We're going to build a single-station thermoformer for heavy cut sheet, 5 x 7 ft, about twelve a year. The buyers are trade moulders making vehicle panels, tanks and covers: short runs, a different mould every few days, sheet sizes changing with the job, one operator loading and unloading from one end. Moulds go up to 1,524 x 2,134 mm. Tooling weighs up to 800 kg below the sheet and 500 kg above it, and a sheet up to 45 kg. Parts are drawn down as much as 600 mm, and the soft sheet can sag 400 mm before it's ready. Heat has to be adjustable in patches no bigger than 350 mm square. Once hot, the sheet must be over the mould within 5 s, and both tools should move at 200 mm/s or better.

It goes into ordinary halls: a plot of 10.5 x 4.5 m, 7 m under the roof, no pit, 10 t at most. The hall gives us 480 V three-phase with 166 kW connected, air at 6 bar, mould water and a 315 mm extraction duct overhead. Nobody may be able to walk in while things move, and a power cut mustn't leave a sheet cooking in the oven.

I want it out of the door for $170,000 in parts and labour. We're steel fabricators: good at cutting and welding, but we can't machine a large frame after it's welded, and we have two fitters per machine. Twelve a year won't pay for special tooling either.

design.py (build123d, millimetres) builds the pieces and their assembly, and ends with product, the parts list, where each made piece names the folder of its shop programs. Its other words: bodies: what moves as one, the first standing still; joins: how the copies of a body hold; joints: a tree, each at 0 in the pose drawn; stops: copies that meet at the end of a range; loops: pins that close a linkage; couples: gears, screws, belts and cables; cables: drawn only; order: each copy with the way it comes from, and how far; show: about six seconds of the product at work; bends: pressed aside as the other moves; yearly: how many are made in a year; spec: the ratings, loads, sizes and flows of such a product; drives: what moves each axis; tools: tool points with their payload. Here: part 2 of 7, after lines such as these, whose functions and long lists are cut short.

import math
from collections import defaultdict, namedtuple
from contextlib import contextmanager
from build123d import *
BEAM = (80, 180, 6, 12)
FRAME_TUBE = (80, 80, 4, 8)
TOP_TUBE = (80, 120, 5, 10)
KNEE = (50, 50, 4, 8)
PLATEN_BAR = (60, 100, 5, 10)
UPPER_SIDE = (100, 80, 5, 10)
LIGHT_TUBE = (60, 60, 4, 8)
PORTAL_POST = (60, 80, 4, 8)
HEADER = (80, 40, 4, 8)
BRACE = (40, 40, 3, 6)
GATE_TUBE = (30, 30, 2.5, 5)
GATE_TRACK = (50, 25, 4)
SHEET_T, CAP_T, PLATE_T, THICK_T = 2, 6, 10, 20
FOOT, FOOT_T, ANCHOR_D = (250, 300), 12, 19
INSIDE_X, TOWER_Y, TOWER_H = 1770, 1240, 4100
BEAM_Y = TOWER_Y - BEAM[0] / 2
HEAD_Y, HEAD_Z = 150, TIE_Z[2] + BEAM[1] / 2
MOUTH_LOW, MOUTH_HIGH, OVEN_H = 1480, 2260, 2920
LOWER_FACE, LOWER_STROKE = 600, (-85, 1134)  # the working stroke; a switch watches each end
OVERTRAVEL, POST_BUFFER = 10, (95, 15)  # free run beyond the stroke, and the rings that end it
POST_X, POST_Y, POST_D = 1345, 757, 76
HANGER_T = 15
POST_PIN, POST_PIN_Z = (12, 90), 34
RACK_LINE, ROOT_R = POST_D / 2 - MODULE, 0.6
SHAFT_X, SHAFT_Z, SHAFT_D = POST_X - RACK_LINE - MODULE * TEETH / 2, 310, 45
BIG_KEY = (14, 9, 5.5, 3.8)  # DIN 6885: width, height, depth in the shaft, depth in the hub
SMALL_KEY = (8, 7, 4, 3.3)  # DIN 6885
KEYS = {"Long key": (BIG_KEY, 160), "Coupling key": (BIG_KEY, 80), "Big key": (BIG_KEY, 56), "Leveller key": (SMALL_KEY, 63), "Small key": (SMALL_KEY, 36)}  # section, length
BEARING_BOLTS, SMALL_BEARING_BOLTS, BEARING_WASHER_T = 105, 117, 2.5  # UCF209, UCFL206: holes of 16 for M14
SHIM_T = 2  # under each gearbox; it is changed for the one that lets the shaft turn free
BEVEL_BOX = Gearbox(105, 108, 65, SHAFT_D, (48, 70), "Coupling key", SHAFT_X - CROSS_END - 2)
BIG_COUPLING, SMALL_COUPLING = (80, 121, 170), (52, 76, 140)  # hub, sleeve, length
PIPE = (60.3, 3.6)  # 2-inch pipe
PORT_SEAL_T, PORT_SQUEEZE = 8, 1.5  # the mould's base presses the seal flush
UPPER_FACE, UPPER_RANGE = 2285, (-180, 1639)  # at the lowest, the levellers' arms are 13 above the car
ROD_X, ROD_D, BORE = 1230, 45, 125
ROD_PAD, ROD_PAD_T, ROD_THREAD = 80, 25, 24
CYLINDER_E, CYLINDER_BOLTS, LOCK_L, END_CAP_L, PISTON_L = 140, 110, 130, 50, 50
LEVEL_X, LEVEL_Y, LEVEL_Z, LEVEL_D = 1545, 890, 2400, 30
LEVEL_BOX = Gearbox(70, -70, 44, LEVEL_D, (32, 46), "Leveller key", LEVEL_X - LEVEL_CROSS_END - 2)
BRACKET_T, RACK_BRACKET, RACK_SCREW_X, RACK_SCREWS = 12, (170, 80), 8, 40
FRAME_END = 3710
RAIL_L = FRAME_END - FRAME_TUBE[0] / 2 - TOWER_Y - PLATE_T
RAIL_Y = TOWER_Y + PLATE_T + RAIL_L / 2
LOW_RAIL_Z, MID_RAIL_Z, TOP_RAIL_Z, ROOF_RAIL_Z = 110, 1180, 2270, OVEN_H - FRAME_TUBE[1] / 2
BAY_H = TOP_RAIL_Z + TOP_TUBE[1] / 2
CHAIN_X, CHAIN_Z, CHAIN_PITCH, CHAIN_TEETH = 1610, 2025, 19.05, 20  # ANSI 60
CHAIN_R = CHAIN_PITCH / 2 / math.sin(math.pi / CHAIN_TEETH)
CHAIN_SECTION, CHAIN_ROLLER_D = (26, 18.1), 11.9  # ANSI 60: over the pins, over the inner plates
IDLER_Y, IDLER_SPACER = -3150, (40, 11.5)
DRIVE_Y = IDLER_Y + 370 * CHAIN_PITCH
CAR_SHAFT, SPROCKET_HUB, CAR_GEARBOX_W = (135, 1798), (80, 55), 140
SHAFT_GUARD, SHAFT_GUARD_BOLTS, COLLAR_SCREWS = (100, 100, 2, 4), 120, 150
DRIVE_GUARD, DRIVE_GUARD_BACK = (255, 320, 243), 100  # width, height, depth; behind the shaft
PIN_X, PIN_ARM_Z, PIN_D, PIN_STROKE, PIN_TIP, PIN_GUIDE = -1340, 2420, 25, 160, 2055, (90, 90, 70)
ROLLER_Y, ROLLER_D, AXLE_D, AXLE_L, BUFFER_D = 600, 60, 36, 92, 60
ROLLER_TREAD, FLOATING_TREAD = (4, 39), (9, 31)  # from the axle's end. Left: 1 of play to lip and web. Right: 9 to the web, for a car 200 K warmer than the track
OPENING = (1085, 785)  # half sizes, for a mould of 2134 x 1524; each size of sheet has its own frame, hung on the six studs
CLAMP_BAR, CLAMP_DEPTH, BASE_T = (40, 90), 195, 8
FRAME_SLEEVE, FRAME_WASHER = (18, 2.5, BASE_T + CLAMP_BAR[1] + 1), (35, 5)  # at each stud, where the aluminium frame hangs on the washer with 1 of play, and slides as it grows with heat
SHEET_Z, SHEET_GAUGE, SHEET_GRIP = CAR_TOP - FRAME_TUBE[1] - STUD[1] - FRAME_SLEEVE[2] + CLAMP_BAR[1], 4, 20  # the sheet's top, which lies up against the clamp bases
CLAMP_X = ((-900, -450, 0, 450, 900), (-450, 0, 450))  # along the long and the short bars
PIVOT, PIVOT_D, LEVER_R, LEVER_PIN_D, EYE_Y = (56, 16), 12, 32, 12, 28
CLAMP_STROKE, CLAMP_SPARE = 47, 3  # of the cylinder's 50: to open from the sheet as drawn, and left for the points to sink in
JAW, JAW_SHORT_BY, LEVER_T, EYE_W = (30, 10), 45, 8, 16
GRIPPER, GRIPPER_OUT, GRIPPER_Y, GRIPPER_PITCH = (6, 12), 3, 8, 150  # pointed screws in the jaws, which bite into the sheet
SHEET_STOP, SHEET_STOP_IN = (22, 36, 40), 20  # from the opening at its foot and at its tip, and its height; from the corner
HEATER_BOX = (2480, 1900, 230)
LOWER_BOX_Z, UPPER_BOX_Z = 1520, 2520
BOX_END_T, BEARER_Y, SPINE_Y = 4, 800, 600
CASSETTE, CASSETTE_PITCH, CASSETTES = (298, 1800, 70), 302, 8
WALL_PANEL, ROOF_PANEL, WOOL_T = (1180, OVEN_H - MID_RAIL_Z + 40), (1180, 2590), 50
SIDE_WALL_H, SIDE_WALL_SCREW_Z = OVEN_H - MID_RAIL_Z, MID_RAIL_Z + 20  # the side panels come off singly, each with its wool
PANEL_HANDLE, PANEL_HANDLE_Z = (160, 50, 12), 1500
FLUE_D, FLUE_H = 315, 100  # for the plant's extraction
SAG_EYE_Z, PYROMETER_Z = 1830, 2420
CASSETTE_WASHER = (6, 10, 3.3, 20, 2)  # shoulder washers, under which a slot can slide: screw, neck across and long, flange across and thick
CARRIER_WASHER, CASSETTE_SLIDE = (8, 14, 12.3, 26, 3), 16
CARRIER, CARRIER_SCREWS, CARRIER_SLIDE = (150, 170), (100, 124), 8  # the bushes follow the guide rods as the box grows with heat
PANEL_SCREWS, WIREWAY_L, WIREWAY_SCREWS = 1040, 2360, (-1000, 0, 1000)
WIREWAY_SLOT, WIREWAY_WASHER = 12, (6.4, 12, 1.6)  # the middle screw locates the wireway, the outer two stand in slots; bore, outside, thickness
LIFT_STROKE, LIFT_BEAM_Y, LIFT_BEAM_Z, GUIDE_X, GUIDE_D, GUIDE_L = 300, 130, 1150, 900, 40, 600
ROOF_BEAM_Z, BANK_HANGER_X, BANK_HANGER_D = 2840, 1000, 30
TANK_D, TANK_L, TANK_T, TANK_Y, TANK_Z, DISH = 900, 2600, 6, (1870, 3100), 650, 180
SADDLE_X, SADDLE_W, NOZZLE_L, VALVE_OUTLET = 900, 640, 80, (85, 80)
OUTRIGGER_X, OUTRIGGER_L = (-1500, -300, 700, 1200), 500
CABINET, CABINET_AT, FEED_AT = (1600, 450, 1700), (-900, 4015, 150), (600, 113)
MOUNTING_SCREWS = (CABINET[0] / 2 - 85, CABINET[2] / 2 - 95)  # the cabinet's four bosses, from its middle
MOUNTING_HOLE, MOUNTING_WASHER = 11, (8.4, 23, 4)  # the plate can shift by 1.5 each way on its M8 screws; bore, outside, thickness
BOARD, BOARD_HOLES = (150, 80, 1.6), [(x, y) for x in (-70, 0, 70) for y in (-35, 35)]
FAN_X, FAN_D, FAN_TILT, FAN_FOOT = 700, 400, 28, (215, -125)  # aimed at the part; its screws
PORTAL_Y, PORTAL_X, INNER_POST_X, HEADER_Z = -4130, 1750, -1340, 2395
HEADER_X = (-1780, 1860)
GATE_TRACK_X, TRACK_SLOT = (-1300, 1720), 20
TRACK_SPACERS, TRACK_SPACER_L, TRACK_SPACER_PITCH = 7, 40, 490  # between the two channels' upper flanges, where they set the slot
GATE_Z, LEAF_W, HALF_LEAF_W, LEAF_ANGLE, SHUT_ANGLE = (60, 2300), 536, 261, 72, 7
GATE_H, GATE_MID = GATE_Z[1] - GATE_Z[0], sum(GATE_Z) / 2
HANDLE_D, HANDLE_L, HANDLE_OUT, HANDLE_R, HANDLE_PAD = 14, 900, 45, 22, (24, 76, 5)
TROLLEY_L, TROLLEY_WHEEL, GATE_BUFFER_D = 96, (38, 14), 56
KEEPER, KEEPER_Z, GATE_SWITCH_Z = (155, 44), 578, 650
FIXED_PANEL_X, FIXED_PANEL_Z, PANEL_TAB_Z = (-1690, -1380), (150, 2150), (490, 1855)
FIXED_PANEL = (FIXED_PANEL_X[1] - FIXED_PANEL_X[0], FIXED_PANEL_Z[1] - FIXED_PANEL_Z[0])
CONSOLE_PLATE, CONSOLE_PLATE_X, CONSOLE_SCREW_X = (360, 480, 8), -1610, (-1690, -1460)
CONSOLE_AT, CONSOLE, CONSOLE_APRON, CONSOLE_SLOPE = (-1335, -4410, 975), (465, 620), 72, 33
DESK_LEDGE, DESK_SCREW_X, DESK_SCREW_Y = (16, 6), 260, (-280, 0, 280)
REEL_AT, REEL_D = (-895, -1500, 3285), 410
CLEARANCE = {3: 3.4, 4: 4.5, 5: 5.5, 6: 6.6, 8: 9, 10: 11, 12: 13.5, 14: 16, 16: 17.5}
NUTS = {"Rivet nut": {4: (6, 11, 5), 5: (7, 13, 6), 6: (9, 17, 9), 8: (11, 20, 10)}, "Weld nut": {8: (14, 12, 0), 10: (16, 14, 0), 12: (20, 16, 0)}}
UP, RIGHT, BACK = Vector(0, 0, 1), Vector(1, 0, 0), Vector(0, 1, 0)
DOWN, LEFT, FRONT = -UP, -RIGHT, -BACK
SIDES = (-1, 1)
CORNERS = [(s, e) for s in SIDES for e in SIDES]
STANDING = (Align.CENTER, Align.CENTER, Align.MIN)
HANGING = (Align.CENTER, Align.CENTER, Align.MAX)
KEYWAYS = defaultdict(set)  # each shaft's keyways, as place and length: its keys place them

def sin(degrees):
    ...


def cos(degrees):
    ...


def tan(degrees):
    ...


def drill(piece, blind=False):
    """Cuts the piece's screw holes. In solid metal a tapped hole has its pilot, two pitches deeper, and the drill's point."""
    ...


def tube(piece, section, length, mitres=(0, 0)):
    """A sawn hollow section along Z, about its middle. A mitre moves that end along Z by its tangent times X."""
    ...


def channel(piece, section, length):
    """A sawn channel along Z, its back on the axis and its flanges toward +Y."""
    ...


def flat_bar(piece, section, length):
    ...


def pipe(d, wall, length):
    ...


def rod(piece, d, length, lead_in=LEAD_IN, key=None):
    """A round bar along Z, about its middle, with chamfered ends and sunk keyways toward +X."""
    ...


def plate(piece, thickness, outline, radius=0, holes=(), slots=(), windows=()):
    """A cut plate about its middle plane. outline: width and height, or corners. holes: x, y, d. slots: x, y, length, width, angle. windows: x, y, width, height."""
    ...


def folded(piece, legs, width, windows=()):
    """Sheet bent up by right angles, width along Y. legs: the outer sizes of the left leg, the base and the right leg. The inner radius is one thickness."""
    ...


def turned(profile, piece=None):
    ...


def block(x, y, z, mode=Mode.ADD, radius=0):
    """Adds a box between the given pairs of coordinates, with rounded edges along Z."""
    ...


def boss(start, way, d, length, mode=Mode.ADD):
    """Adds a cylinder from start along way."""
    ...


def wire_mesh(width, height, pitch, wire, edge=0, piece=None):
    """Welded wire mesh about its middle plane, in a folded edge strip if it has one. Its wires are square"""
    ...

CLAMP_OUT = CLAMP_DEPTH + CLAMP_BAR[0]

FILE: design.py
def make_long_clamp_bar():
    return flat_bar("Long clamp bar", CLAMP_BAR, 2 * (OPENING[0] + CLAMP_OUT))


def make_short_clamp_bar():
    return flat_bar("Short clamp bar", CLAMP_BAR, 2 * (OPENING[1] + CLAMP_DEPTH))


def make_long_clamp_base():
    return plate("Long clamp base", BASE_T, (2 * (OPENING[0] + CLAMP_OUT), CLAMP_OUT), 2)


def make_short_clamp_base():
    return plate("Short clamp base", BASE_T, (2 * OPENING[1], CLAMP_OUT), 2)


def make_pivot_lug():
    half = PIVOT[1]
    return plate("Pivot lug", LEVER_T, [(-half, -half), (half, -half), (half, 6), (6, half), (-6, half), (-half, 6)], 2, holes=[(0, 0, PIVOT_D + 0.4)])


def make_sheet_stop():
    """Its slope leads the rising sheet to the middle of the frame."""
    foot, tip, high = SHEET_STOP
    return plate("Sheet stop", LEVER_T, [(foot, 0), (tip + 14, 0), (tip + 14, high), (tip, high), (foot, 2 * SHEET_GAUGE)], 1)


def make_long_jaw():
    return flat_bar("Long jaw", JAW, 2 * (OPENING[0] - JAW_SHORT_BY))


def make_short_jaw():
    return flat_bar("Short jaw", JAW, 2 * (OPENING[1] - JAW_SHORT_BY))


def make_jaw_lever():
    """About its pivot, with the jaw shut. The slot then stands square to the cylinder's rod, so that clamping puts no side load on it"""
    back, top, offset, hub = JAW[0] - PIVOT[0], SHEET_GAUGE + GRIPPER_OUT + JAW[1] - PIVOT[1], EYE_Y - PIVOT[0], PIVOT[1] - 1.5
    low, high = (math.sqrt(LEVER_R ** 2 + reach ** 2 - offset ** 2) for reach in (0, offset - CLAMP_SPARE))
    play = LEVER_PIN_D + 0.3
    with BuildPart() as part:
        with BuildSketch():
            Polygon((back - 20, top), (back, top), (back, -8), (0, -hub), (hub, 0), (-11, 42), (-18, 47), (-38, 47), (back - 20, 40), align=None)
            Circle(hub)
            Circle(PIVOT_D / 2 + 0.15, mode=Mode.SUBTRACT)
            with Locations((offset, (low + high) / 2)):
                SlotOverall(high - low + play + 1, play, rotation=90, mode=Mode.SUBTRACT)
        extrude(amount=LEVER_T / 2, both=True)
    return part.part


LEVER_X = EYE_W / 2 + 1 + LEVER_T / 2
LUG_X = LEVER_X + LEVER_T + 0.5


def make_long_pivot_rod():
    return rod("Long pivot rod", PIVOT_D, 2 * (CLAMP_X[0][-1] + 30))


def make_short_pivot_rod():
    return rod("Short pivot rod", PIVOT_D, 2 * (CLAMP_X[1][-1] + 30))


def make_long_lever_pin():
    return rod("Long lever pin", LEVER_PIN_D, 2 * (CLAMP_X[0][-1] + 22))


def make_short_lever_pin():
    return rod("Short lever pin", LEVER_PIN_D, 2 * (CLAMP_X[1][-1] + 22))


SPROCKET_KEY_X = CHAIN_X + 25


def make_car_shaft():
    return rod("Car shaft", SHAFT_D, CAR_SHAFT[1] - CAR_SHAFT[0], key=BIG_KEY)


def make_car_shaft_bracket():
    return plate("Car shaft bracket", HANGER_T, [(FRAME_END + FRAME_TUBE[0] / 2 - DRIVE_Y, -120), (75, -85), (75, 85), (FRAME_END + FRAME_TUBE[0] / 2 - DRIVE_Y, 120)], 3)


CAR_SHAFT_OUT = CAR_SHAFT[1] + 2 + HANGER_T
CHEEK_X = CAR_SHAFT_OUT - DRIVE_GUARD[0] - SHEET_T


def make_shaft_guard():
    return tube("Shaft guard", SHAFT_GUARD, CHEEK_X - SHEET_T - CAP_T - CAR_GEARBOX_W / 2)


def make_shaft_guard_flange():
    return plate("Shaft guard flange", CAP_T, (SHAFT_GUARD_BOLTS + 20, SHAFT_GUARD_BOLTS + 20), 8, holes=[(0, 0, 90)])


def make_shaft_guard_collar():
    """Covers the slot in the drive guard's cheek. About the shaft's axis"""
    near, half = DRIVE_GUARD_BACK - DRIVE_GUARD[2], COLLAR_SCREWS / 2 + 15
    return plate("Shaft guard collar", SHEET_T, [(near, -half), (70, -half), (70, half), (near, half)], 4, holes=[(0, 0, SHAFT_D + 8)])


def make_drive_guard():
    return folded("Drive guard", (DRIVE_GUARD[2], DRIVE_GUARD[1], DRIVE_GUARD[2]), DRIVE_GUARD[0])


def guard_cheek(piece, slot=0):
    """About the shaft's axis, which enters the slot from the oven's side."""
    near, half = DRIVE_GUARD_BACK - DRIVE_GUARD[2], DRIVE_GUARD[1] / 2
    mouth = [(near, slot), (slot, slot), (slot, -slot), (near, -slot)] if slot else []
    return plate(piece, SHEET_T, [(near, -half), (DRIVE_GUARD_BACK, -half), (DRIVE_GUARD_BACK, half), (near, half), *mouth], 2 * SHEET_T)


def make_inner_guard_cheek():
    return guard_cheek("Inner guard cheek", SHAFT_D / 2 + 4)


def make_outer_guard_cheek():
    return guard_cheek("Outer guard cheek")


# ================================================================ oven and vacuum tanks
def make_oven_post():
    return tube("Oven post", FRAME_TUBE, OVEN_H - CAP_T - FOOT_T)


def make_oven_rail():
    return tube("Oven rail", FRAME_TUBE, RAIL_L)


def make_oven_mid_rail():
    return tube("Oven mid rail", FRAME_TUBE, RAIL_L)


def make_oven_low_rail():
    return tube("Oven low rail", FRAME_TUBE, RAIL_L)


def make_earth_beam():
    return tube("Earth beam", FRAME_TUBE, 2 * INSIDE_X)


def make_rear_wall_beam():
    return tube("Rear wall beam", FRAME_TUBE, 2 * INSIDE_X)


def make_rear_roof_beam():
    return tube("Rear roof beam", FRAME_TUBE, 2 * INSIDE_X)


def make_motor_post():
    return tube("Motor post", (TOP_TUBE[1], TOP_TUBE[0], *TOP_TUBE[2:]), TOP_RAIL_Z - MID_RAIL_Z - FRAME_TUBE[1])


BEARER_FROM = TOWER_Y + 130


def make_tank_bearer():
    return tube("Tank bearer", FRAME_TUBE, FRAME_END - FRAME_TUBE[0] / 2 - BEARER_FROM)


def make_cabinet_outrigger():
    return tube("Cabinet outrigger", FRAME_TUBE, OUTRIGGER_L)


def make_pump_outrigger():
    return tube("Pump outrigger", FRAME_TUBE, OUTRIGGER_L)


def make_outrigger_leg():
    return tube("Outrigger leg", LIGHT_TUBE, LOW_RAIL_Z - FRAME_TUBE[1] / 2 - FOOT_T)


def make_lift_pad():
    return plate("Lift pad", BRACKET_T, (160, 2 * LIFT_BEAM_Y + FRAME_TUBE[0]), 4, holes=[(0, 0, ROD_D + 15)])


def make_guide_pad():
    return plate("Guide pad", BRACKET_T, (160, 2 * LIFT_BEAM_Y + FRAME_TUBE[0]), 4, holes=[(0, 0, 70)])


def make_guide_carrier():
    neck = CARRIER_WASHER[1] + 0.3
    return plate("Guide carrier", BRACKET_T, CARRIER, 8, holes=[(0, 0, 60.3)], slots=[(a * CARRIER_SCREWS[0] / 2, b * CARRIER_SCREWS[1] / 2, neck + CARRIER_SLIDE, neck, 0) for a, b in CORNERS])


def make_guide_rod():
    return rod("Guide rod", GUIDE_D, GUIDE_L)


def make_bank_hanger():
    return rod("Bank hanger", BANK_HANGER_D, ROOF_BEAM_Z - FRAME_TUBE[1] / 2 - UPPER_BOX_Z, lead_in=0)


BOX_INSIDE = HEATER_BOX[0] - 2 * BOX_END_T
BEARER, SPINE = (60, 150, 3, 6), (80, 40, 6)
WIREWAY_Y = 350


def heater_back(piece):
    return plate(piece, SHEET_T, (BOX_INSIDE, HEATER_BOX[1] - 2 * SHEET_T), slots=[(x, WIREWAY_Y, WIREWAY_SLOT, CLEARANCE[6], 0) for x in WIREWAY_SCREWS if x])


def make_lower_heater_back():
    return heater_back("Lower heater back")


def make_upper_heater_back():
    return heater_back("Upper heater back")


def make_heater_box_side():
    return plate("Heater box side", SHEET_T, (BOX_INSIDE, HEATER_BOX[2]))


def make_heater_box_end():
    return plate("Heater box end", BOX_END_T, HEATER_BOX[1:], 4, holes=[(WIREWAY_Y, SHEET_T + 35 - HEATER_BOX[2] / 2, 44)])


def make_cassette_bearer():
    return tube("Cassette bearer", BEARER, BOX_INSIDE)


def make_lift_spine():
    return tube("Lift spine", BEARER, BOX_INSIDE)


def make_hanger_spine():
    return channel("Hanger spine", SPINE, BOX_INSIDE)


def make_side_wall_panel():
    return plate("Side wall panel", SHEET_T, (RAIL_L / 2, SIDE_WALL_H), 3)


def make_motor_wall_panel():
    return plate("Motor wall panel", SHEET_T, WALL_PANEL, 3)


CHAIN_WINDOW = (60, 190)


def make_chain_wall_panel():
    return plate("Chain wall panel", SHEET_T, WALL_PANEL, 3, windows=[(CHAIN_X - WALL_PANEL[0], CHAIN_Z - OVEN_H + WALL_PANEL[1] / 2, *CHAIN_WINDOW)])


def make_roof_panel():
    return plate("Roof panel", SHEET_T, ROOF_PANEL, 3)


FLUE_Y = RAIL_Y - (FRAME_END + FRAME_TUBE[0] / 2 + BEAM_Y - BEAM[0] / 2) / 2  # from the roof panel's middle


def make_flue_roof_panel():
    return plate("Flue roof panel", SHEET_T, ROOF_PANEL, 3, holes=[(0, FLUE_Y, FLUE_D - 5)])


def make_tank_shell():
    with BuildPart() as part:
        Cylinder(TANK_D / 2, TANK_L)
        Hole(TANK_D / 2 - TANK_T)
    return part.part


SADDLE_Z = LOW_RAIL_Z + FRAME_TUBE[1] / 2 + PLATE_T


def make_tank_saddle():
    with BuildPart() as part:
        with BuildSketch():
            with Locations((0, SADDLE_Z - TANK_Z)):
                Rectangle(SADDLE_W, 200, align=(Align.CENTER, Align.MIN))
            Circle(TANK_D / 2, mode=Mode.SUBTRACT)
        extrude(amount=PLATE_T / 2, both=True)
    return part.part


def make_saddle_foot():
    return plate("Saddle foot", PLATE_T, (FRAME_TUBE[0], SADDLE_W + 360), 5)


def make_tank_nozzle():
    return pipe(*PIPE, NOZZLE_L)


def make_mounting_plate():
    return plate("Mounting plate", 3, (CABINET[0] - 120, CABINET[2] - 140), 5, holes=[(a * MOUNTING_SCREWS[0], b * MOUNTING_SCREWS[1], MOUNTING_HOLE) for a, b in CORNERS])


def make_valve_board():
    with BuildPart() as part:
        with BuildSketch():
            Rectangle(*BOARD[:2])
            with Locations(BOARD_HOLES):
                Circle(1.6, mode=Mode.SUBTRACT)
        extrude(amount=BOARD[2])
    return part.part


# ================================================================ portal, gate and console
PORTAL_POST_L = HEADER_Z - 2 * PLATE_T


def make_outer_portal_post():
    return tube("Outer portal post", PORTAL_POST, PORTAL_POST_L)


def make_inner_portal_post():
    return tube("Inner portal post", PORTAL_POST, PORTAL_POST_L)


def make_hinge_post():
    return tube("Hinge post", PORTAL_POST, PORTAL_POST_L)


def make_portal_foot():
    return plate("Portal foot", PLATE_T, (140, 290), 10, holes=[(s * 42, y, 14) for s in SIDES for y in (-120, 120)])


def make_foot_gusset():
    return plate("Foot gusset", CAP_T, [(0, 0), (150, 0), (150, 20), (20, 300), (0, 300)], 2)


def make_post_top_plate():
    return plate("Post top plate", PLATE_T, (135, PORTAL_POST[1]), 4)


def make_header():
    return tube("Header", HEADER, HEADER_X[1] - HEADER_X[0])


def make_gate_track():
    return channel("Gate track", GATE_TRACK, GATE_TRACK_X[1] - GATE_TRACK_X[0])


def make_gate_track_spacer():
    return plate("Gate track spacer", GATE_TRACK[2], (TRACK_SPACER_L, TRACK_SLOT))


def make_portal_tie():
    return tube("Portal tie", KNEE, PORTAL_X + INNER_POST_X - PORTAL_POST[0])


def make_tie_gusset():
    """About the post's middle and the tie's."""
    return plate("Tie gusset", CAP_T, [(-28, -68), (28, -68), (120, -25), (120, 27), (-28, 27)], 3)


BRACE_L = -FRAME_END - FRAME_TUBE[0] / 2 - PLATE_T - PORTAL_Y - PORTAL_POST[1] / 2


def make_portal_brace():
    return tube("Portal brace", BRACE, BRACE_L)


def make_brace_plate():
    return plate("Brace plate", PLATE_T, (120, 84), 4)


def make_gate_keeper():
    return plate("Gate keeper", CAP_T, KEEPER, 4)


def make_console_arm():
    return tube("Console arm", LIGHT_TUBE, PORTAL_Y - PORTAL_POST[1] / 2 - CONSOLE_AT[1] + CONSOLE[1])


def make_console_plate():
    return plate("Console plate", CONSOLE_PLATE[2], CONSOLE_PLATE[:2], 10)


def stile(piece, length):
    """A member of a mitred frame, whose outer side is +X."""
    return tube(piece, GATE_TUBE, length - GATE_TUBE[0], (-45, 45))


def make_gate_stile():
    return stile("Gate stile", GATE_H)


def make_handle_stile():
    return stile("Handle stile", GATE_H)


def make_lead_stile():
    return stile("Lead stile", GATE_H)


def make_leaf_rail():
    return stile("Leaf rail", LEAF_W)


def make_leaf_mid_rail():
    return tube("Leaf mid rail", GATE_TUBE, LEAF_W - 2 * GATE_TUBE[0])


def make_half_leaf_rail():
    return stile("Half leaf rail", HALF_LEAF_W)


def make_half_leaf_mid_rail():
    return tube("Half leaf mid rail", GATE_TUBE, HALF_LEAF_W - 2 * GATE_TUBE[0])


def make_hanger_pad():
    return plate("Hanger pad", PLATE_T, (100, GATE_TUBE[0]), 3)


def make_handle_bar():
    """Along Z, standing out toward +Y from the pads."""
    rise = HANDLE_OUT - HANDLE_PAD[2]
    with BuildPart() as part:
        with BuildLine(Plane.YZ) as path:
            FilletPolyline((0, -HANDLE_L / 2), (rise, -HANDLE_L / 2), (rise, HANDLE_L / 2), (0, HANDLE_L / 2), radius=HANDLE_R)
        with BuildSketch(Plane((0, 0, -HANDLE_L / 2), z_dir=BACK)):
            Circle(HANDLE_D / 2)
        sweep(path=path.line)
    return part.part


def make_handle_pad():
    return plate("Handle pad", HANDLE_PAD[2], HANDLE_PAD[:2], 6)


def make_panel_stile():
    return stile("Panel stile", FIXED_PANEL[1])


def make_panel_end_rail():
    return stile("Panel end rail", FIXED_PANEL[0])


def make_inner_panel_tab():
    return plate("Inner panel tab", 4, (INNER_POST_X - FIXED_PANEL_X[1] + 15, 22), 3)


def make_outer_panel_tab():
    return plate("Outer panel tab", 4, (PORTAL_X + FIXED_PANEL_X[0] + 15, 22), 3)


CONSOLE_BACK = CONSOLE_APRON + (CONSOLE[0] - SHEET_T) * tan(CONSOLE_SLOPE)
DESK = (CONSOLE[0] / cos(CONSOLE_SLOPE) + 20, CONSOLE[1] + 16)
SCREEN, SCREEN_AT = (330, 410), (10, 80)
CONSOLE_GLAND, BUTTONS_AT = (190, 120), [(-130, -215), (-30, -215), (110, -215)]


def make_console_body():
    return folded("Console body", (CONSOLE_BACK, CONSOLE[0], CONSOLE_APRON), CONSOLE[1] - 2 * SHEET_T, windows=[(*CONSOLE_GLAND, 25, 25)])


def make_console_side():
    return plate("Console side", SHEET_T, [(0, 0), (0, CONSOLE_APRON), (-CONSOLE[0], CONSOLE_APRON + CONSOLE[0] * tan(CONSOLE_SLOPE)), (-CONSOLE[0], 0)])


def make_console_top():
    return plate("Console top", 3, DESK, 3, windows=[(-30, 0, DESK[0] - 130, DESK[1] - 76)])


def make_console_ledge():
    return plate("Console ledge", DESK_LEDGE[1], (DESK_LEDGE[0], CONSOLE[1] - 2 * SHEET_T))


def make_console_face():
    return plate("Console face", SHEET_T, (DESK[0] - 70, DESK[1] - 6), 3, holes=[(x, y, 22.5) for x, y in BUTTONS_AT],
                 windows=[(*SCREEN_AT, SCREEN[0] - 27, SCREEN[1] - 27)])


# ================================================================ bought parts
def make_cap_screw(d, length):
    """ISO 4762"""
    head, socket = {3: (5.5, 2.5), 4: (7, 3), 5: (8.5, 4), 6: (10, 5), 8: (13, 6), 10: (16, 8), 12: (18, 10), 14: (21, 12), 16: (24, 14)}[d]
    with BuildPart() as part:
        Cylinder(head / 2, d, align=STANDING)
        Cylinder(d / 2, length, align=HANGING)
        with BuildSketch(Plane.XY.offset(d)):
            RegularPolygon(socket / 2, 6, major_radius=False)
        extrude(amount=-0.55 * d, mode=Mode.SUBTRACT)
    return part.part


def make_hexagon_screw(d, length):
    """ISO 4017, threaded to the head."""
    flats, head = {10: (16, 6.4)}[d]
    with BuildPart() as part:
        with BuildSketch():
            RegularPolygon(flats / 2, 6, major_radius=False)
        extrude(amount=head)
        Cylinder(d / 2, length, align=HANGING)
    return part.part


def make_countersunk_screw(d, length):
    """ISO 10642"""
    with BuildPart() as part:
        Cone(d / 2, 1.12 * d, 0.62 * d, align=HANGING)
        Cylinder(d / 2, length, align=HANGING)
        with BuildSketch():
            RegularPolygon(0.3 * d, 6, major_radius=False)
        extrude(amount=-0.44 * d, mode=Mode.SUBTRACT)
    return part.part


def make_set_screw(d, length):
    """ISO 4026"""
    with BuildPart() as part:
        Cylinder(d / 2, length, align=HANGING)
        with BuildSketch():
            RegularPolygon(d / 4, 6, major_radius=False)
        extrude(amount=-0.39 * length, mode=Mode.SUBTRACT)
    return part.part


def make_gripper_point():
    """ISO 4027"""
    d, length = GRIPPER
    with BuildPart() as part:
        add(turned([(0, -length), (0.5, -length), (d / 2, d / 2 - 0.5 - length), (d / 2, 0), (0, 0)]))
        with BuildSketch():
            RegularPolygon(d / 4, 6, major_radius=False)
        extrude(amount=-3.5, mode=Mode.SUBTRACT)
    return part.part


def hex_nut(d, flats, height):
    with BuildPart() as part:
        with BuildSketch():
            RegularPolygon(flats / 2, 6, major_radius=False)
            Circle(d / 2, mode=Mode.SUBTRACT)
        extrude(amount=height)
    return part.part


def make_idler_nut():
    """ISO 4032 M16"""
    return hex_nut(16, 24, 14.8)


def make_buffer_nut():
    """ISO 7040 M10"""
    with BuildPart() as part:
        add(hex_nut(10, 16, 8.4))
        boss((0, 0, 8.4), UP, 15, 3)
        Hole(5)
    return part.part


def make_idler_washer():
    """ISO 7089 M16"""
    return turned([(8.5, 0), (15, 0), (15, 3), (8.5, 3)])


def make_bearing_washer():
    """ISO 7089 M14"""
    return turned([(7.5, 0), (14, 0), (14, BEARING_WASHER_T), (7.5, BEARING_WASHER_T)])


def make_clamp_frame_washer():
    """DIN 6340 M12"""
    outside, thick = FRAME_WASHER
    return turned([(6.5, 0), (outside / 2, 0), (outside / 2, thick), (6.5, thick)])


def plain_washer(bore, outside, thick):
    return turned([(bore / 2, 0), (outside / 2, 0), (outside / 2, thick), (bore / 2, thick)])


def make_wireway_washer():
    """ISO 7089 M6"""
    return plain_washer(*WIREWAY_WASHER)


def make_mounting_washer():
    """DIN 6340 M8"""
    return plain_washer(*MOUNTING_WASHER)


def make_flush_nut(kind, d):
    """Hangs from the wall's face at Z = 0. A rivet nut's rim and its bulge behind the wall are left out"""
    outside, length, start = NUTS[kind][d]
    with BuildPart() as part:
        Cylinder(outside / 2, length, align=HANGING)
        Hole(d / 2)
        if start:
            Cylinder(d / 2 + 0.3, start, align=HANGING, mode=Mode.SUBTRACT)
    return part.part


def make_post_pin():
    """ISO 8752"""
    return pipe(POST_PIN[0], 2.5, POST_PIN[1])


def make_post_buffer():
    """Drawn as fitted: its bore of 73.5 is stretched over the post."""
    return pipe(POST_BUFFER[0], (POST_BUFFER[0] - POST_D + 0.06) / 2, POST_BUFFER[1])


def parallel_key(key, length):
    """DIN 6885 A, along Z, standing on X = 0."""
    with BuildPart() as part:
        with BuildSketch(Plane.YZ):
            SlotOverall(length, key[0], rotation=90)
        extrude(amount=key[1])
        chamfer(part.faces().sort_by(Axis.X)[-1].edges(), ROOT_R)
    return part.part


def make_long_key():
    return parallel_key(*KEYS["Long key"])


def make_coupling_key():
    return parallel_key(*KEYS["Coupling key"])


def make_big_key():
    return parallel_key(*KEYS["Big key"])


def make_leveller_key():
    return parallel_key(*KEYS["Leveller key"])


def make_small_key():
    return parallel_key(*KEYS["Small key"])


def journal(d, start, end, gap=0, mode=Mode.ADD):
    boss((0, 0, start - gap), UP, d + 2 * gap, end - start + 2 * gap, mode)
    boss((0, 0, (start + end) / 2 - 8 - gap), UP, d + 10 + 2 * gap, 16 + 2 * gap, mode)


def hollow_shaft(d, start, end, bore, key=None):
    with BuildPart() as part:
        journal(d, start, end)
        Hole(bore / 2)
        if key:
            block((0, bore / 2 + key[3]), (-key[0] / 2, key[0] / 2), (start, end), Mode.SUBTRACT)
    return part.part


def make_square_bearing():
    """UCF209: four bolts on a 105 square."""
    with BuildPart() as part:
        block((-68.5, 68.5), (-68.5, 68.5), (0, 18), radius=16)
        boss((0, 0, 0), UP, 104, 38)
        journal(60, 0, 46, 0.03, Mode.SUBTRACT)
        drill("Square bearing")
    return part.part


def make_square_bearing_ring():
    return hollow_shaft(60, 2, 44, SHAFT_D)


def make_small_bearing():
    """UCFL206: two bolts 117 apart."""
    with BuildPart() as part:
        with BuildSketch() as flange:
            Circle(40)
            with GridLocations(0, SMALL_BEARING_BOLTS, 1, 2):
                Circle(15.5)
            make_hull()
        extrude(amount=13)
        boss((0, 0, 0), UP, 76, 31)
        journal(42, 0, 40, 0.03, Mode.SUBTRACT)
        drill("Small bearing")
    return part.part


def make_small_bearing_ring():
    return hollow_shaft(42, 2, 38, LEVEL_D)


def brake_motor(start, d, length):
    """A finned motor along +X with its terminal box, brake cowl and encoder."""
    x, y, z = start
    boss(start, RIGHT, d * 0.96, 16)
    boss(start, RIGHT, d * 0.84, length * 0.7)
    with Locations(Plane((x + 20, y, z), z_dir=RIGHT)):
        with PolarLocations(d * 0.43, 16):
            Box(d * 0.1, 4, length * 0.6, align=STANDING)
    boss((x + length * 0.66, y, z), RIGHT, d, length * 0.28)
    boss((x + length * 0.9, y, z), RIGHT, 58, length * 0.1)
    block((x + 50, x + 170), (y - 50, y + 50), (z - d / 2 - 50, z - d * 0.3), radius=8)


def make_platen_gearmotor():
    """Output along Z, motor toward +X, feet toward +Y."""
    top = LOWER_FACE - PLATEN_BAR[1] - HANGER_T - SHIM_T - SHAFT_Z
    with BuildPart() as part:
        block((-130, 170), (-140, top), (-100, 100), radius=30)
        boss((0, 0, -110), UP, 150, 220)
        brake_motor((170, 20, 0), 250, 620)
        journal(65, -120, 120, 0.03, Mode.SUBTRACT)
        drill("Platen gearmotor")
    return part.part


def make_platen_gearmotor_output():
    return hollow_shaft(65, -120, 120, SHAFT_D, BIG_KEY)


# The bevel boxes come as mirrored pairs. hand: 1 for the left box, whose crown wheel lies toward +Z; -1 for the right box.
# Both crown wheels then lie toward the machine's front, and one cross shaft turns the two side shafts in opposite senses.
def bevel_case(piece, box, hand):
    """Hollow output along Z, input toward +X, feet toward Y = foot. The round cover is on the crown wheel's side."""
    half, (inner, outer) = box.half, box.wheel
    with BuildPart() as part:
        block((-half, half), (min(-half, box.foot), max(half, box.foot)), (-half, half), radius=6)
        boss((0, 0, hand * half), hand * UP, 1.6 * half, 5)
        journal(box.sleeve, -half - 6, half + 6, 0.03, Mode.SUBTRACT)
        boss((inner, 0, 0), RIGHT, box.shaft + 0.06, half, Mode.SUBTRACT)
        for way in (RIGHT, hand * UP):
            boss(way * (inner - 0.03), way, 2 * outer + 1, outer - inner + 0.06, Mode.SUBTRACT)
        drill(piece)
    return part.part


def bevel_wheel(box, way):
    """Adds a bevel wheel's pitch cone, whose apex is the origin."""
    inner, outer = box.wheel
    with Locations(Plane(way * inner, z_dir=way)):
        Cone(inner - 0.5, outer - 0.5, outer - inner, align=STANDING)


def bevel_input(piece, box):
    """Along Z from the box's middle, with its keyway toward +X."""
    key, length = KEYS[box.key]
    with BuildPart() as part:
        bevel_wheel(box, UP)
        boss((0, 0, box.wheel[0]), UP, box.shaft, box.end - box.wheel[0])
        with BuildSketch(Plane.YZ.offset(box.shaft / 2 - key[2])):
            with Locations([(0, z) for z, _ in KEYWAYS[piece]]):
                SlotOverall(length, key[0], rotation=90)
        extrude(amount=key[1], mode=Mode.SUBTRACT)
    return part.part


def bevel_output(box, hand):
    key, reach = KEYS[box.key][0], box.half + 6
    with BuildPart() as part:
        journal(box.sleeve, -reach, reach)
        bevel_wheel(box, hand * UP)
        Hole(box.shaft / 2)
        block((0, box.shaft / 2 + key[3]), (-key[0] / 2, key[0] / 2), (-reach, reach), Mode.SUBTRACT)
    return part.part

def make_bevel_box():
    return bevel_case("Bevel box", BEVEL_BOX, 1)


def make_bevel_box_input():
    return bevel_input("Bevel box input", BEVEL_BOX)


def make_bevel_box_output():
    return bevel_output(BEVEL_BOX, 1)


def make_right_bevel_box():
    return bevel_case("Right bevel box", BEVEL_BOX, -1)


def make_right_bevel_box_input():
    return bevel_input("Right bevel box input", BEVEL_BOX)


def make_right_bevel_box_output():
    return bevel_output(BEVEL_BOX, -1)


def make_leveller_box():
    return bevel_case("Leveller box", LEVEL_BOX, 1)


def make_leveller_box_input():
    return bevel_input("Leveller box input", LEVEL_BOX)


def make_leveller_box_output():
    return bevel_output(LEVEL_BOX, 1)


def make_right_leveller_box():
    return bevel_case("Right leveller box", LEVEL_BOX, -1)


def make_right_leveller_box_input():
    return bevel_input("Right leveller box input", LEVEL_BOX)


def make_right_leveller_box_output():
    return bevel_output(LEVEL_BOX, -1)


def gear_coupling(piece, sizes, bore, key):
    """Two keyed hubs in one sleeve, along Z. The crowned teeth of one let it give by a degree; drawn as one solid"""
    hub, sleeve, length = sizes
    with BuildPart() as part:
        Cylinder(hub / 2, length)
        Cylinder(0.42 * sleeve, 0.56 * length)
        Cylinder(sleeve / 2, 0.16 * length)
        Hole(bore / 2)
        block((0, bore / 2 + key[3]), (-key[0] / 2, key[0] / 2), (-length, length), Mode.SUBTRACT)
        drill(piece)
    return part.part


def make_big_coupling():
    return gear_coupling("Big coupling", BIG_COUPLING, SHAFT_D, BIG_KEY)


def make_small_coupling():
    return gear_coupling("Small coupling", SMALL_COUPLING, LEVEL_D, SMALL_KEY)


def make_sleeve_coupling():
    hub, _, length = SMALL_COUPLING
    with BuildPart() as part:
        add(pipe(hub, (hub - LEVEL_D) / 2, length))
        block((0, LEVEL_D / 2 + SMALL_KEY[3]), (-SMALL_KEY[0] / 2, SMALL_KEY[0] / 2), (-length, length), Mode.SUBTRACT)
        drill("Sleeve coupling")
    return part.part


def clamp_coupling(bore, d, length, lower_bore):
    with BuildPart() as part:
        Cylinder(d / 2, length)
        Hole(lower_bore / 2)
        boss((0, 0, 0), UP, bore, length, Mode.SUBTRACT)
        block((0, d), (-0.8, 0.8), (-length, length), Mode.SUBTRACT)
        for z in (-0.36, -0.14, 0.14, 0.36):
            boss(((bore + d) / 4, d * 0.16, z * length), BACK, d * 0.17, d, Mode.SUBTRACT)
    return part.part


def make_step_coupling():
    return clamp_coupling(SHAFT_D, 85, 120, LEVEL_D)


def tie_rod_cylinder(piece, nose, stroke):
    """Along Z from its front face; four M12 holes on a 110 square, as ISO 15552."""
    half, inside = CYLINDER_E / 2, stroke + PISTON_L
    with BuildPart() as part:
        block((-half, half), (-half, half), (0, nose), radius=8)
        boss((0, 0, nose), UP, BORE + 10, inside)
        block((-half, half), (-half, half), (nose + inside, nose + inside + END_CAP_L), radius=8)
        with Locations((0, 0, nose)), GridLocations(CYLINDER_BOLTS, CYLINDER_BOLTS, 2, 2):
            Cylinder(6, inside + END_CAP_L + 14, align=STANDING)
        for z in (nose - 25, nose + inside + 25):
            boss((0, half, z), BACK, 26, 20)
        boss((0, 0, 0), UP, ROD_D + 0.06, nose, Mode.SUBTRACT)
        boss((0, 0, nose), UP, BORE + 0.06, inside, Mode.SUBTRACT)
        drill(piece)
    return part.part


def make_platen_cylinder():
    return tie_rod_cylinder("Platen cylinder", LOCK_L + END_CAP_L, UPPER_RANGE[1] - UPPER_RANGE[0])


ROD_Z = UPPER_FACE + UPPER_SIDE[1] + ROD_PAD_T


def make_platen_cylinder_rod():
    length = HEAD_Z + LOCK_L + END_CAP_L - UPPER_RANGE[0] - ROD_Z
    with BuildPart() as part:
        Cylinder(ROD_THREAD / 2, ROD_PAD_T - 1, align=HANGING)
        boss((0, 0, 0), UP, ROD_D, length)
        boss((0, 0, length), UP, BORE, PISTON_L)
    return part.part


LIFT_PAD_Z = LIFT_BEAM_Z - FRAME_TUBE[1] / 2 - BRACKET_T


def make_lift_cylinder():
    return tie_rod_cylinder("Lift cylinder", END_CAP_L, LIFT_STROKE)


def make_lift_cylinder_rod():
    length = LOWER_BOX_Z - LIFT_PAD_Z + END_CAP_L
    with BuildPart() as part:
        boss((0, 0, 0), UP, ROD_D, length)
        boss((0, 0, length), UP, BORE, PISTON_L)
        drill("Lift cylinder rod")
    return part.part


def make_linear_bush():
    """LMK40L: a flange 75 square, with four holes of 9 on a circle of 78."""
    with BuildPart() as part:
        Cylinder(48, 13, align=STANDING)
        Box(75, 75, 13, align=STANDING, mode=Mode.INTERSECT)
        boss((0, 0, 13), DOWN, 60, 154)
        Hole(GUIDE_D / 2 + 0.02)
        drill("Linear bush")
    return part.part


def shoulder_washer(d, neck, long, flange, thick):
    """Its neck stands on Z = 0."""
    inside = CLEARANCE[d] / 2
    return turned([(inside, 0), (neck / 2, 0), (neck / 2, long), (flange / 2, long), (flange / 2, long + thick), (inside, long + thick)])


def make_carrier_washer():
    return shoulder_washer(*CARRIER_WASHER)


def make_cassette_washer():
    return shoulder_washer(*CASSETTE_WASHER)


PIN_CYLINDER_Z = 2400


def make_pin_cylinder():
    with BuildPart() as part:
        block((-45, 40), (-40, 40), (0, 240), radius=10)
        block((10, 150), (-20, 20), (225, 275), radius=4)  # its solenoid valve
        boss((0, 0, 0), UP, PIN_D + 0.06, 30, Mode.SUBTRACT)
        boss((0, 0, 30), UP, 63.06, PIN_STROKE + 20, Mode.SUBTRACT)
        drill("Pin cylinder")
    return part.part


def make_locating_pin():
    length = PIN_CYLINDER_Z + 30 - PIN_TIP
    return turned([(0, 0), (7, 0), (PIN_D / 2, 20), (PIN_D / 2, length), (31.5, length), (31.5, length + 20), (0, length + 20)])


def make_clamp_cylinder():
    """Along Z from its rear face."""
    with BuildPart() as part:
        block((-32, 32), (-32, 32), (0, 95), radius=6)
        boss((0, 0, 14), UP, 50.06, CLAMP_STROKE + CLAMP_SPARE + 12, Mode.SUBTRACT)
        boss((0, 0, 14), UP, 16.06, 90, Mode.SUBTRACT)
        drill("Clamp cylinder")
    return part.part


def make_clamp_cylinder_rod():
    eye = CLAMP_DEPTH - EYE_Y
    with BuildPart() as part:
        boss((0, 0, 14 + CLAMP_STROKE), UP, 50, 12)
        boss((0, 0, 14 + CLAMP_STROKE), UP, 16, eye - CLAMP_STROKE - 26)
        block((-EYE_W / 2, EYE_W / 2), (-11, 11), (eye - 13, eye))
        boss((-EYE_W / 2, 0, eye), RIGHT, 22, EYE_W)
        boss((-EYE_W, 0, eye), RIGHT, LEVER_PIN_D, 2 * EYE_W, Mode.SUBTRACT)
        drill("Clamp cylinder rod")
    return part.part


def track_roller(start, end):
    radius = ROLLER_D / 2
    return turned([(0, -24), (10, -24), (10, 0), (17, 0), (17, start), (radius - 1, start), (radius, start + 1), (radius, end - 1), (radius - 1, end), (0, end)])


def make_car_roller():
    return track_roller(*ROLLER_TREAD)


def make_floating_roller():
    return track_roller(*FLOATING_TREAD)


def end_buffer(d, height, bolt):
    return turned([(CLEARANCE[bolt] / 2, 0), (d / 2, 0), (d / 2, height - 3), (d / 2 - 3, height), (bolt, height), (bolt, 14), (CLEARANCE[bolt] / 2, 14)])


def make_car_buffer():
    return end_buffer(BUFFER_D, 34, 10)


def make_gate_buffer():
    return end_buffer(GATE_BUFFER_D, GATE_TRACK[0] - 2 * GATE_TRACK[2] - 1, 6)


def sprocket_teeth():
    with BuildSketch() as teeth:
        Circle(CHAIN_R + 4.6)
        with PolarLocations(CHAIN_R, CHAIN_TEETH):
            Circle(6, mode=Mode.SUBTRACT)
            Polygon((0, -6), (6, -8), (6, 8), (0, 6), align=None, mode=Mode.SUBTRACT)
    return teeth.sketch


def make_drive_sprocket():
    teeth = sprocket_teeth()
    with BuildPart() as part:
        extrude(teeth, amount=5.8, both=True)
        boss((0, 0, 0), UP, *SPROCKET_HUB)
        Hole(SHAFT_D / 2)
        block((0, SHAFT_D / 2 + BIG_KEY[3]), (-BIG_KEY[0] / 2, BIG_KEY[0] / 2), (-10, SPROCKET_HUB[1]), Mode.SUBTRACT)
        drill("Drive sprocket")
    return part.part


def make_idler_sprocket():
    teeth = sprocket_teeth()
    with BuildPart() as part:
        extrude(teeth, amount=5.8, both=True)
        Cylinder(25, 19)
        journal(30, -10, 10, 0.03, Mode.SUBTRACT)
    return part.part


def make_idler_ring():
    return hollow_shaft(30, -10, 10, 16.2)


def make_roller_chain():
    """In the XY plane, along X. Its plates are drawn as two bands, and its rollers only where it meets the sprockets"""
    span, (wide, high) = DRIVE_Y - IDLER_Y, CHAIN_SECTION
    rollers = [(s * (span / 2 + CHAIN_R * sin(k * 360 / CHAIN_TEETH)), CHAIN_R * cos(k * 360 / CHAIN_TEETH)) for s in SIDES for k in range(CHAIN_TEETH // 2 + 1)]
    rollers += [(s * (span / 2 - k * CHAIN_PITCH), e * CHAIN_R) for s, e in CORNERS for k in (1, 2)]
    with BuildPart() as part:
        with BuildSketch():
            SlotCenterToCenter(span, 2 * CHAIN_R + high)
            SlotCenterToCenter(span, 2 * CHAIN_R - high, mode=Mode.SUBTRACT)
        extrude(amount=wide / 2, both=True)
        Box(span + 200, 200, 12.7, mode=Mode.SUBTRACT)
        with Locations(rollers):
            Cylinder(CHAIN_ROLLER_D / 2, wide - 2)
    return part.part


def make_car_gearmotor():
    """Output along Z, motor toward +X, foot toward -X."""
    foot = FRAME_END + FRAME_TUBE[0] / 2 + SHEET_T - DRIVE_Y
    with BuildPart() as part:
        block((foot, 90), (-75, 75), (-CAR_GEARBOX_W / 2, CAR_GEARBOX_W / 2), radius=10)
        block((foot, foot + 15), (-125, 125), (-55, 55))
        brake_motor((90, 0, 0), 170, 400)
        boss((400, 0, 0), DOWN, 12, 210)  # the brake's hand release
        journal(LEVEL_D, -CAR_GEARBOX_W / 2, CAR_GEARBOX_W / 2, 0.03, Mode.SUBTRACT)
        drill("Car gearmotor")
    return part.part


def make_car_gearmotor_output():
    with BuildPart() as part:
        journal(LEVEL_D, 2 - CAR_SHAFT[0], CAR_SHAFT[0] - 2)
    return part.part


def make_heater_cassette():
    """Six zones of four 76 x 127 quartz elements in a reflector. One end is screwed fast; the other has a slot, in which it grows with heat."""
    wide, long, high = CASSETTE
    with BuildPart() as part:
        Box(*CASSETTE, align=STANDING)
        block((2 - wide / 2, wide / 2 - 2), (2 - long / 2, long / 2 - 2), (3, high), Mode.SUBTRACT)
        with Locations((0, 0, 3)), GridLocations(wide / 2, long / 12, 2, 12):
            Box(127, 76, high - 10, align=STANDING)
        with BuildSketch(), Locations((0, BEARER_Y - CASSETTE_SLIDE / 2 + 1)):
            SlotCenterToCenter(CASSETTE_SLIDE, CASSETTE_WASHER[1] + 0.6, rotation=90)
        extrude(amount=3, mode=Mode.SUBTRACT)
        drill("Heater cassette")
    return part.part


def make_heater_wireway():
    with BuildPart() as part:
        block((-WIREWAY_L / 2, WIREWAY_L / 2), (-35, 35), (0, 70))
        block((10 - WIREWAY_L / 2, WIREWAY_L / 2 - 10), (-33, 33), (16, 68), Mode.SUBTRACT)
        drill("Heater wireway")
    return part.part


def make_heater_screen():
    return wire_mesh(*HEATER_BOX[:2], 50, 2, 20)


def wool_board(width, height, window=None):
    with BuildPart() as part:
        Box(width, height, WOOL_T)
        if window:
            with Locations(window):
                Box(*CHAIN_WINDOW, WOOL_T, mode=Mode.SUBTRACT)
    return part.part


LOW_BAND = (MID_RAIL_Z + FRAME_TUBE[1] / 2, TOP_RAIL_Z - TOP_TUBE[1] / 2)
HIGH_BAND = (BAY_H, OVEN_H - FRAME_TUBE[1])
REAR_BAND = (TOP_TUBE[1] / 2, INSIDE_X)
SIDE_WOOL_W = RAIL_L / 2 - 25


def make_low_side_wool():
    return wool_board(SIDE_WOOL_W, LOW_BAND[1] - LOW_BAND[0])


def make_high_side_wool():
    return wool_board(SIDE_WOOL_W, HIGH_BAND[1] - HIGH_BAND[0])


def make_low_rear_wool():
    return wool_board(REAR_BAND[1] - REAR_BAND[0], LOW_BAND[1] - LOW_BAND[0], (CHAIN_X - sum(REAR_BAND) / 2, CHAIN_Z - sum(LOW_BAND) / 2))


def make_high_rear_wool():
    return wool_board(2 * INSIDE_X, HIGH_BAND[1] - HIGH_BAND[0])


def make_roof_wool():
    with BuildPart() as part:
        Box(ROOF_PANEL[0], RAIL_L - 10, 25)
    return part.part


def make_flue_roof_wool():
    with BuildPart() as part:
        add(make_roof_wool())
        Hole(FLUE_D / 2)
    return part.part


def make_flue_spigot():
    """On its flange at Z = 0."""
    radius = FLUE_D / 2
    return turned([(radius - 1, 0), (radius + 25, 0), (radius + 25, 2), (radius, 2), (radius, FLUE_H), (radius - 1, FLUE_H)], "Flue spigot")


def make_panel_handle():
    """A bow that stands on Z = 0, along Y."""
    long, high, d = PANEL_HANDLE
    with BuildPart() as part:
        with BuildLine(Plane.YZ) as path:
            FilletPolyline((-long / 2, 0), (-long / 2, high), (long / 2, high), (long / 2, 0), radius=1.5 * d)
        with BuildSketch(), Locations((0, -long / 2)):
            Circle(d / 2)
        sweep(path=path.line)
    return part.part


def make_sag_eye():
    """Sender or receiver: a glass-fibre head on a post, looking along +Z. Its amplifier stands in the cool, at the foot on Z = 0."""
    high = SAG_EYE_Z - MID_RAIL_Z
    with BuildPart() as part:
        block((-40, 40), (-20, 20), (0, 5), radius=4)
        block((-15, 15), (-70, 20), (0, 30), radius=3)
        boss((0, 0, 15), BACK, 20, high + 15)
        boss((0, high, 15), UP, 14, 30)
        drill("Sag eye")
    return part.part


def make_pyrometer():
    """On its bracket at Z = 0, looking out and down."""
    with BuildPart() as part:
        block((-35, 35), (-15, 15), (0, 4), radius=4)
        block((-10, 10), (-10, 10), (0, 40))
        boss((0, 12, 25), Vector(0, -sin(36), cos(36)), 28, 70)
        drill("Pyrometer")
    return part.part


def make_tank_head():
    skirt, radius = 25, TANK_D / 2
    with BuildPart() as part:
        with BuildSketch(Plane.XZ):
            with Locations((0, skirt)):
                Ellipse(radius, DISH - skirt)
                Ellipse(radius - TANK_T, DISH - skirt - TANK_T, mode=Mode.SUBTRACT)
            with Locations((PIPE[0] / 2 + 0.1, skirt)):
                Rectangle(radius, DISH, align=(Align.MIN, Align.MIN), mode=Mode.INTERSECT)
            with Locations((radius, 0)):
                Rectangle(TANK_T, skirt, align=(Align.MAX, Align.MIN))
        revolve(axis=Axis.Z)
    return part.part


def make_vacuum_valve():
    """An angle valve: along Z from its clamp socket, with its outlet toward -Y."""
    with BuildPart() as part:
        boss((0, 0, 0), UP, 84, 150)
        boss((0, 0, VALVE_OUTLET[0]), FRONT, 55, VALVE_OUTLET[1])
        boss((0, 0, VALVE_OUTLET[0]), BACK, 60, 110)
        boss((0, 100, VALVE_OUTLET[0]), BACK, 110, 70)
        block((-20, 20), (170, 220), (60, 110))
        boss((0, 0, 0), UP, PIPE[0], 30, Mode.SUBTRACT)
        boss((0, 0, 0), UP, 48, 125, Mode.SUBTRACT)
        boss((0, 0, VALVE_OUTLET[0]), FRONT, 47, VALVE_OUTLET[1], Mode.SUBTRACT)
    return part.part


def make_port_seal():
    """Its flange lies on the pipe's end at Z = 0, and its spigot is pushed into the bore."""
    spigot = PIPE[0] / 2 - PIPE[1] + 0.02
    return turned([(23, -12), (spigot - 1, -12), (spigot, -10), (spigot, 0), (29, 0), (29, PORT_SEAL_T), (23, PORT_SEAL_T)])


def make_vacuum_pump():
    with BuildPart() as part:
        block((-290, 290), (-190, 190), (0, 10), radius=10)
        block((-230, 20), (-140, 140), (10, 270), radius=25)
        block((-230, 20), (-260, -130), (60, 250), radius=20)
        boss((20, 0, 145), RIGHT, 200, 330)
        boss((290, 0, 145), RIGHT, 215, 90)
        block((110, 220), (-50, 50), (230, 295), radius=8)
        boss((-105, 0, 270), UP, 70, 50)
        drill("Vacuum pump")
    return part.part


FAN_DROP = FAN_D / 2 + 40


def make_cooling_fan():
    """Blows along +Z, tilted down on its foot. Wire grilles with gaps of 9 close both ends."""
    with BuildPart() as head:
        Cylinder(FAN_D / 2, 120)
        Hole(FAN_D / 2 - 3)
        boss((0, 0, -140), UP, 110, 110)
        with Locations((0, 0, -50)), PolarLocations(0, 2, angular_range=180):
            Box(FAN_D - 3, 10, 10)
        for z, innermost in ((57, 5), (-60, 65)):
            with BuildSketch(Plane.XY.offset(z)):
                for radius in range(innermost, FAN_D // 2 - 6, 12)[::-1]:
                    Circle(radius + 3)
                    Circle(radius, mode=Mode.SUBTRACT)
                with PolarLocations(0, 2, 45, 180):
                    Rectangle(FAN_D - 3, 5)
            extrude(amount=3)
        block((-40, 40), (-FAN_DROP - 60, 2 - FAN_D / 2), (-20, 20))
        journal(14, -120, -30, 0.03, Mode.SUBTRACT)
    with BuildPart() as part:
        add(head.part.rotate(Axis.X, FAN_TILT))
        split(bisect_by=Plane((0, -FAN_DROP, 0), z_dir=BACK))
        block((-FAN_FOOT[0] - 15, FAN_FOOT[0] + 15), (-FAN_DROP, 8 - FAN_DROP), (FAN_FOOT[1] - 35, FAN_FOOT[1] + 35))
        drill("Cooling fan")
    return part.part


def make_fan_impeller():
    with BuildPart() as part:
        journal(14, -120, -30)
        boss((0, 0, -30), UP, 14, 20)
        Cylinder(45, 44)
        with PolarLocations(112, 5), Locations(Rot(25, 0, 0)):
            Box(150, 80, 3)
    return part.part


def make_hose_reel():
    """Two drums on one axle along Z, with their arm on +Z reaching toward +X."""
    wall = -TOWER_Y - REEL_AT[1]
    with BuildPart() as part:
        for z in (-92, -32, 8, 78):
            boss((0, 0, z), UP, REEL_D, 8)
        boss((0, 0, -92), UP, 200, 178)
        boss((0, 0, 86), UP, 70, 74)
        with BuildSketch(Plane.XY.offset(110)):
            Polygon((-50, -40), (-50, 40), (wall, 85), (wall, -70), align=None)
        extrude(amount=20)
        block((wall - 10, wall), (-70, 85), (40, 200))
        with BuildLine(Plane.YZ.offset(-20)) as loop:  # the swivel's feed to the outer drum
            FilletPolyline((15, 150), (15, 215), (115, 215), (115, 80), radius=45)
        with BuildSketch(Plane.XY.offset(150)), Locations((-20, 15)):
            Circle(7)
        sweep(path=loop.line)
        drill("Hose reel")
    return part.part


def make_reel_hose():
    with BuildPart() as part:
        for start, length in ((-84, 52), (16, 62)):
            boss((0, 0, start), UP, REEL_D - 60, length)
        Hole(100)
    return part.part


def make_valve_island():
    """Hangs from its flange at Z = 0."""
    with BuildPart() as part:
        block((-85, 85), (-35, 35), (-8, 0), radius=5)
        block((-55, 55), (-35, 35), (-160, -8), radius=5)
        with Locations([(x, -45, -95) for x in (-40, -20, 0, 20, 40)]):
            Box(17, 30, 110)
        drill("Valve island")
    return part.part


def valve_stem(gap=0, mode=Mode.ADD):
    boss((-70, -50 + gap, 100), FRONT, 14 + 2 * gap, 22 + gap, mode)
    boss((-70, -46 + gap, 100), FRONT, 20 + 2 * gap, 5 + 2 * gap, mode)


def make_air_unit():
    """Ball valve, dump valve, filter and regulator on a bracket at Y = 0, toward -Y."""
    with BuildPart() as part:
        block((-20, 20), (-5, 0), (-40, 130))
        block((-15, 60), (-75, -5), (-20, 60), radius=6)
        boss((22, -42, -20), DOWN, 62, 210)
        boss((22, -42, 60), UP, 44, 40)
        boss((22, -75, 20), FRONT, 48, 22)
        boss((-15, -42, 20), LEFT, 26, 68)
        boss((-70, -42, -20), UP, 26, 200)
        boss((-70, -42, 70), UP, 40, 60)
        valve_stem(0.03, Mode.SUBTRACT)
        drill("Air unit")
    return part.part


def make_air_lever():
    with BuildPart() as part:
        valve_stem()
        block((-82, 20), (-80, -72), (90, 110))
    return part.part


def make_water_manifold():
    """On its face at Z = 0."""
    with BuildPart() as part:
        block((-60, 60), (-15, 15), (0, 30), radius=3)
        for x in (-15, 15):
            boss((x, 0, 30), UP, 20, 20)
        drill("Water manifold")
    return part.part


def make_air_manifold():
    with BuildPart() as part:
        block((-70, 70), (-15, 15), (0, 25), radius=3)
        drill("Air manifold")
    return part.part
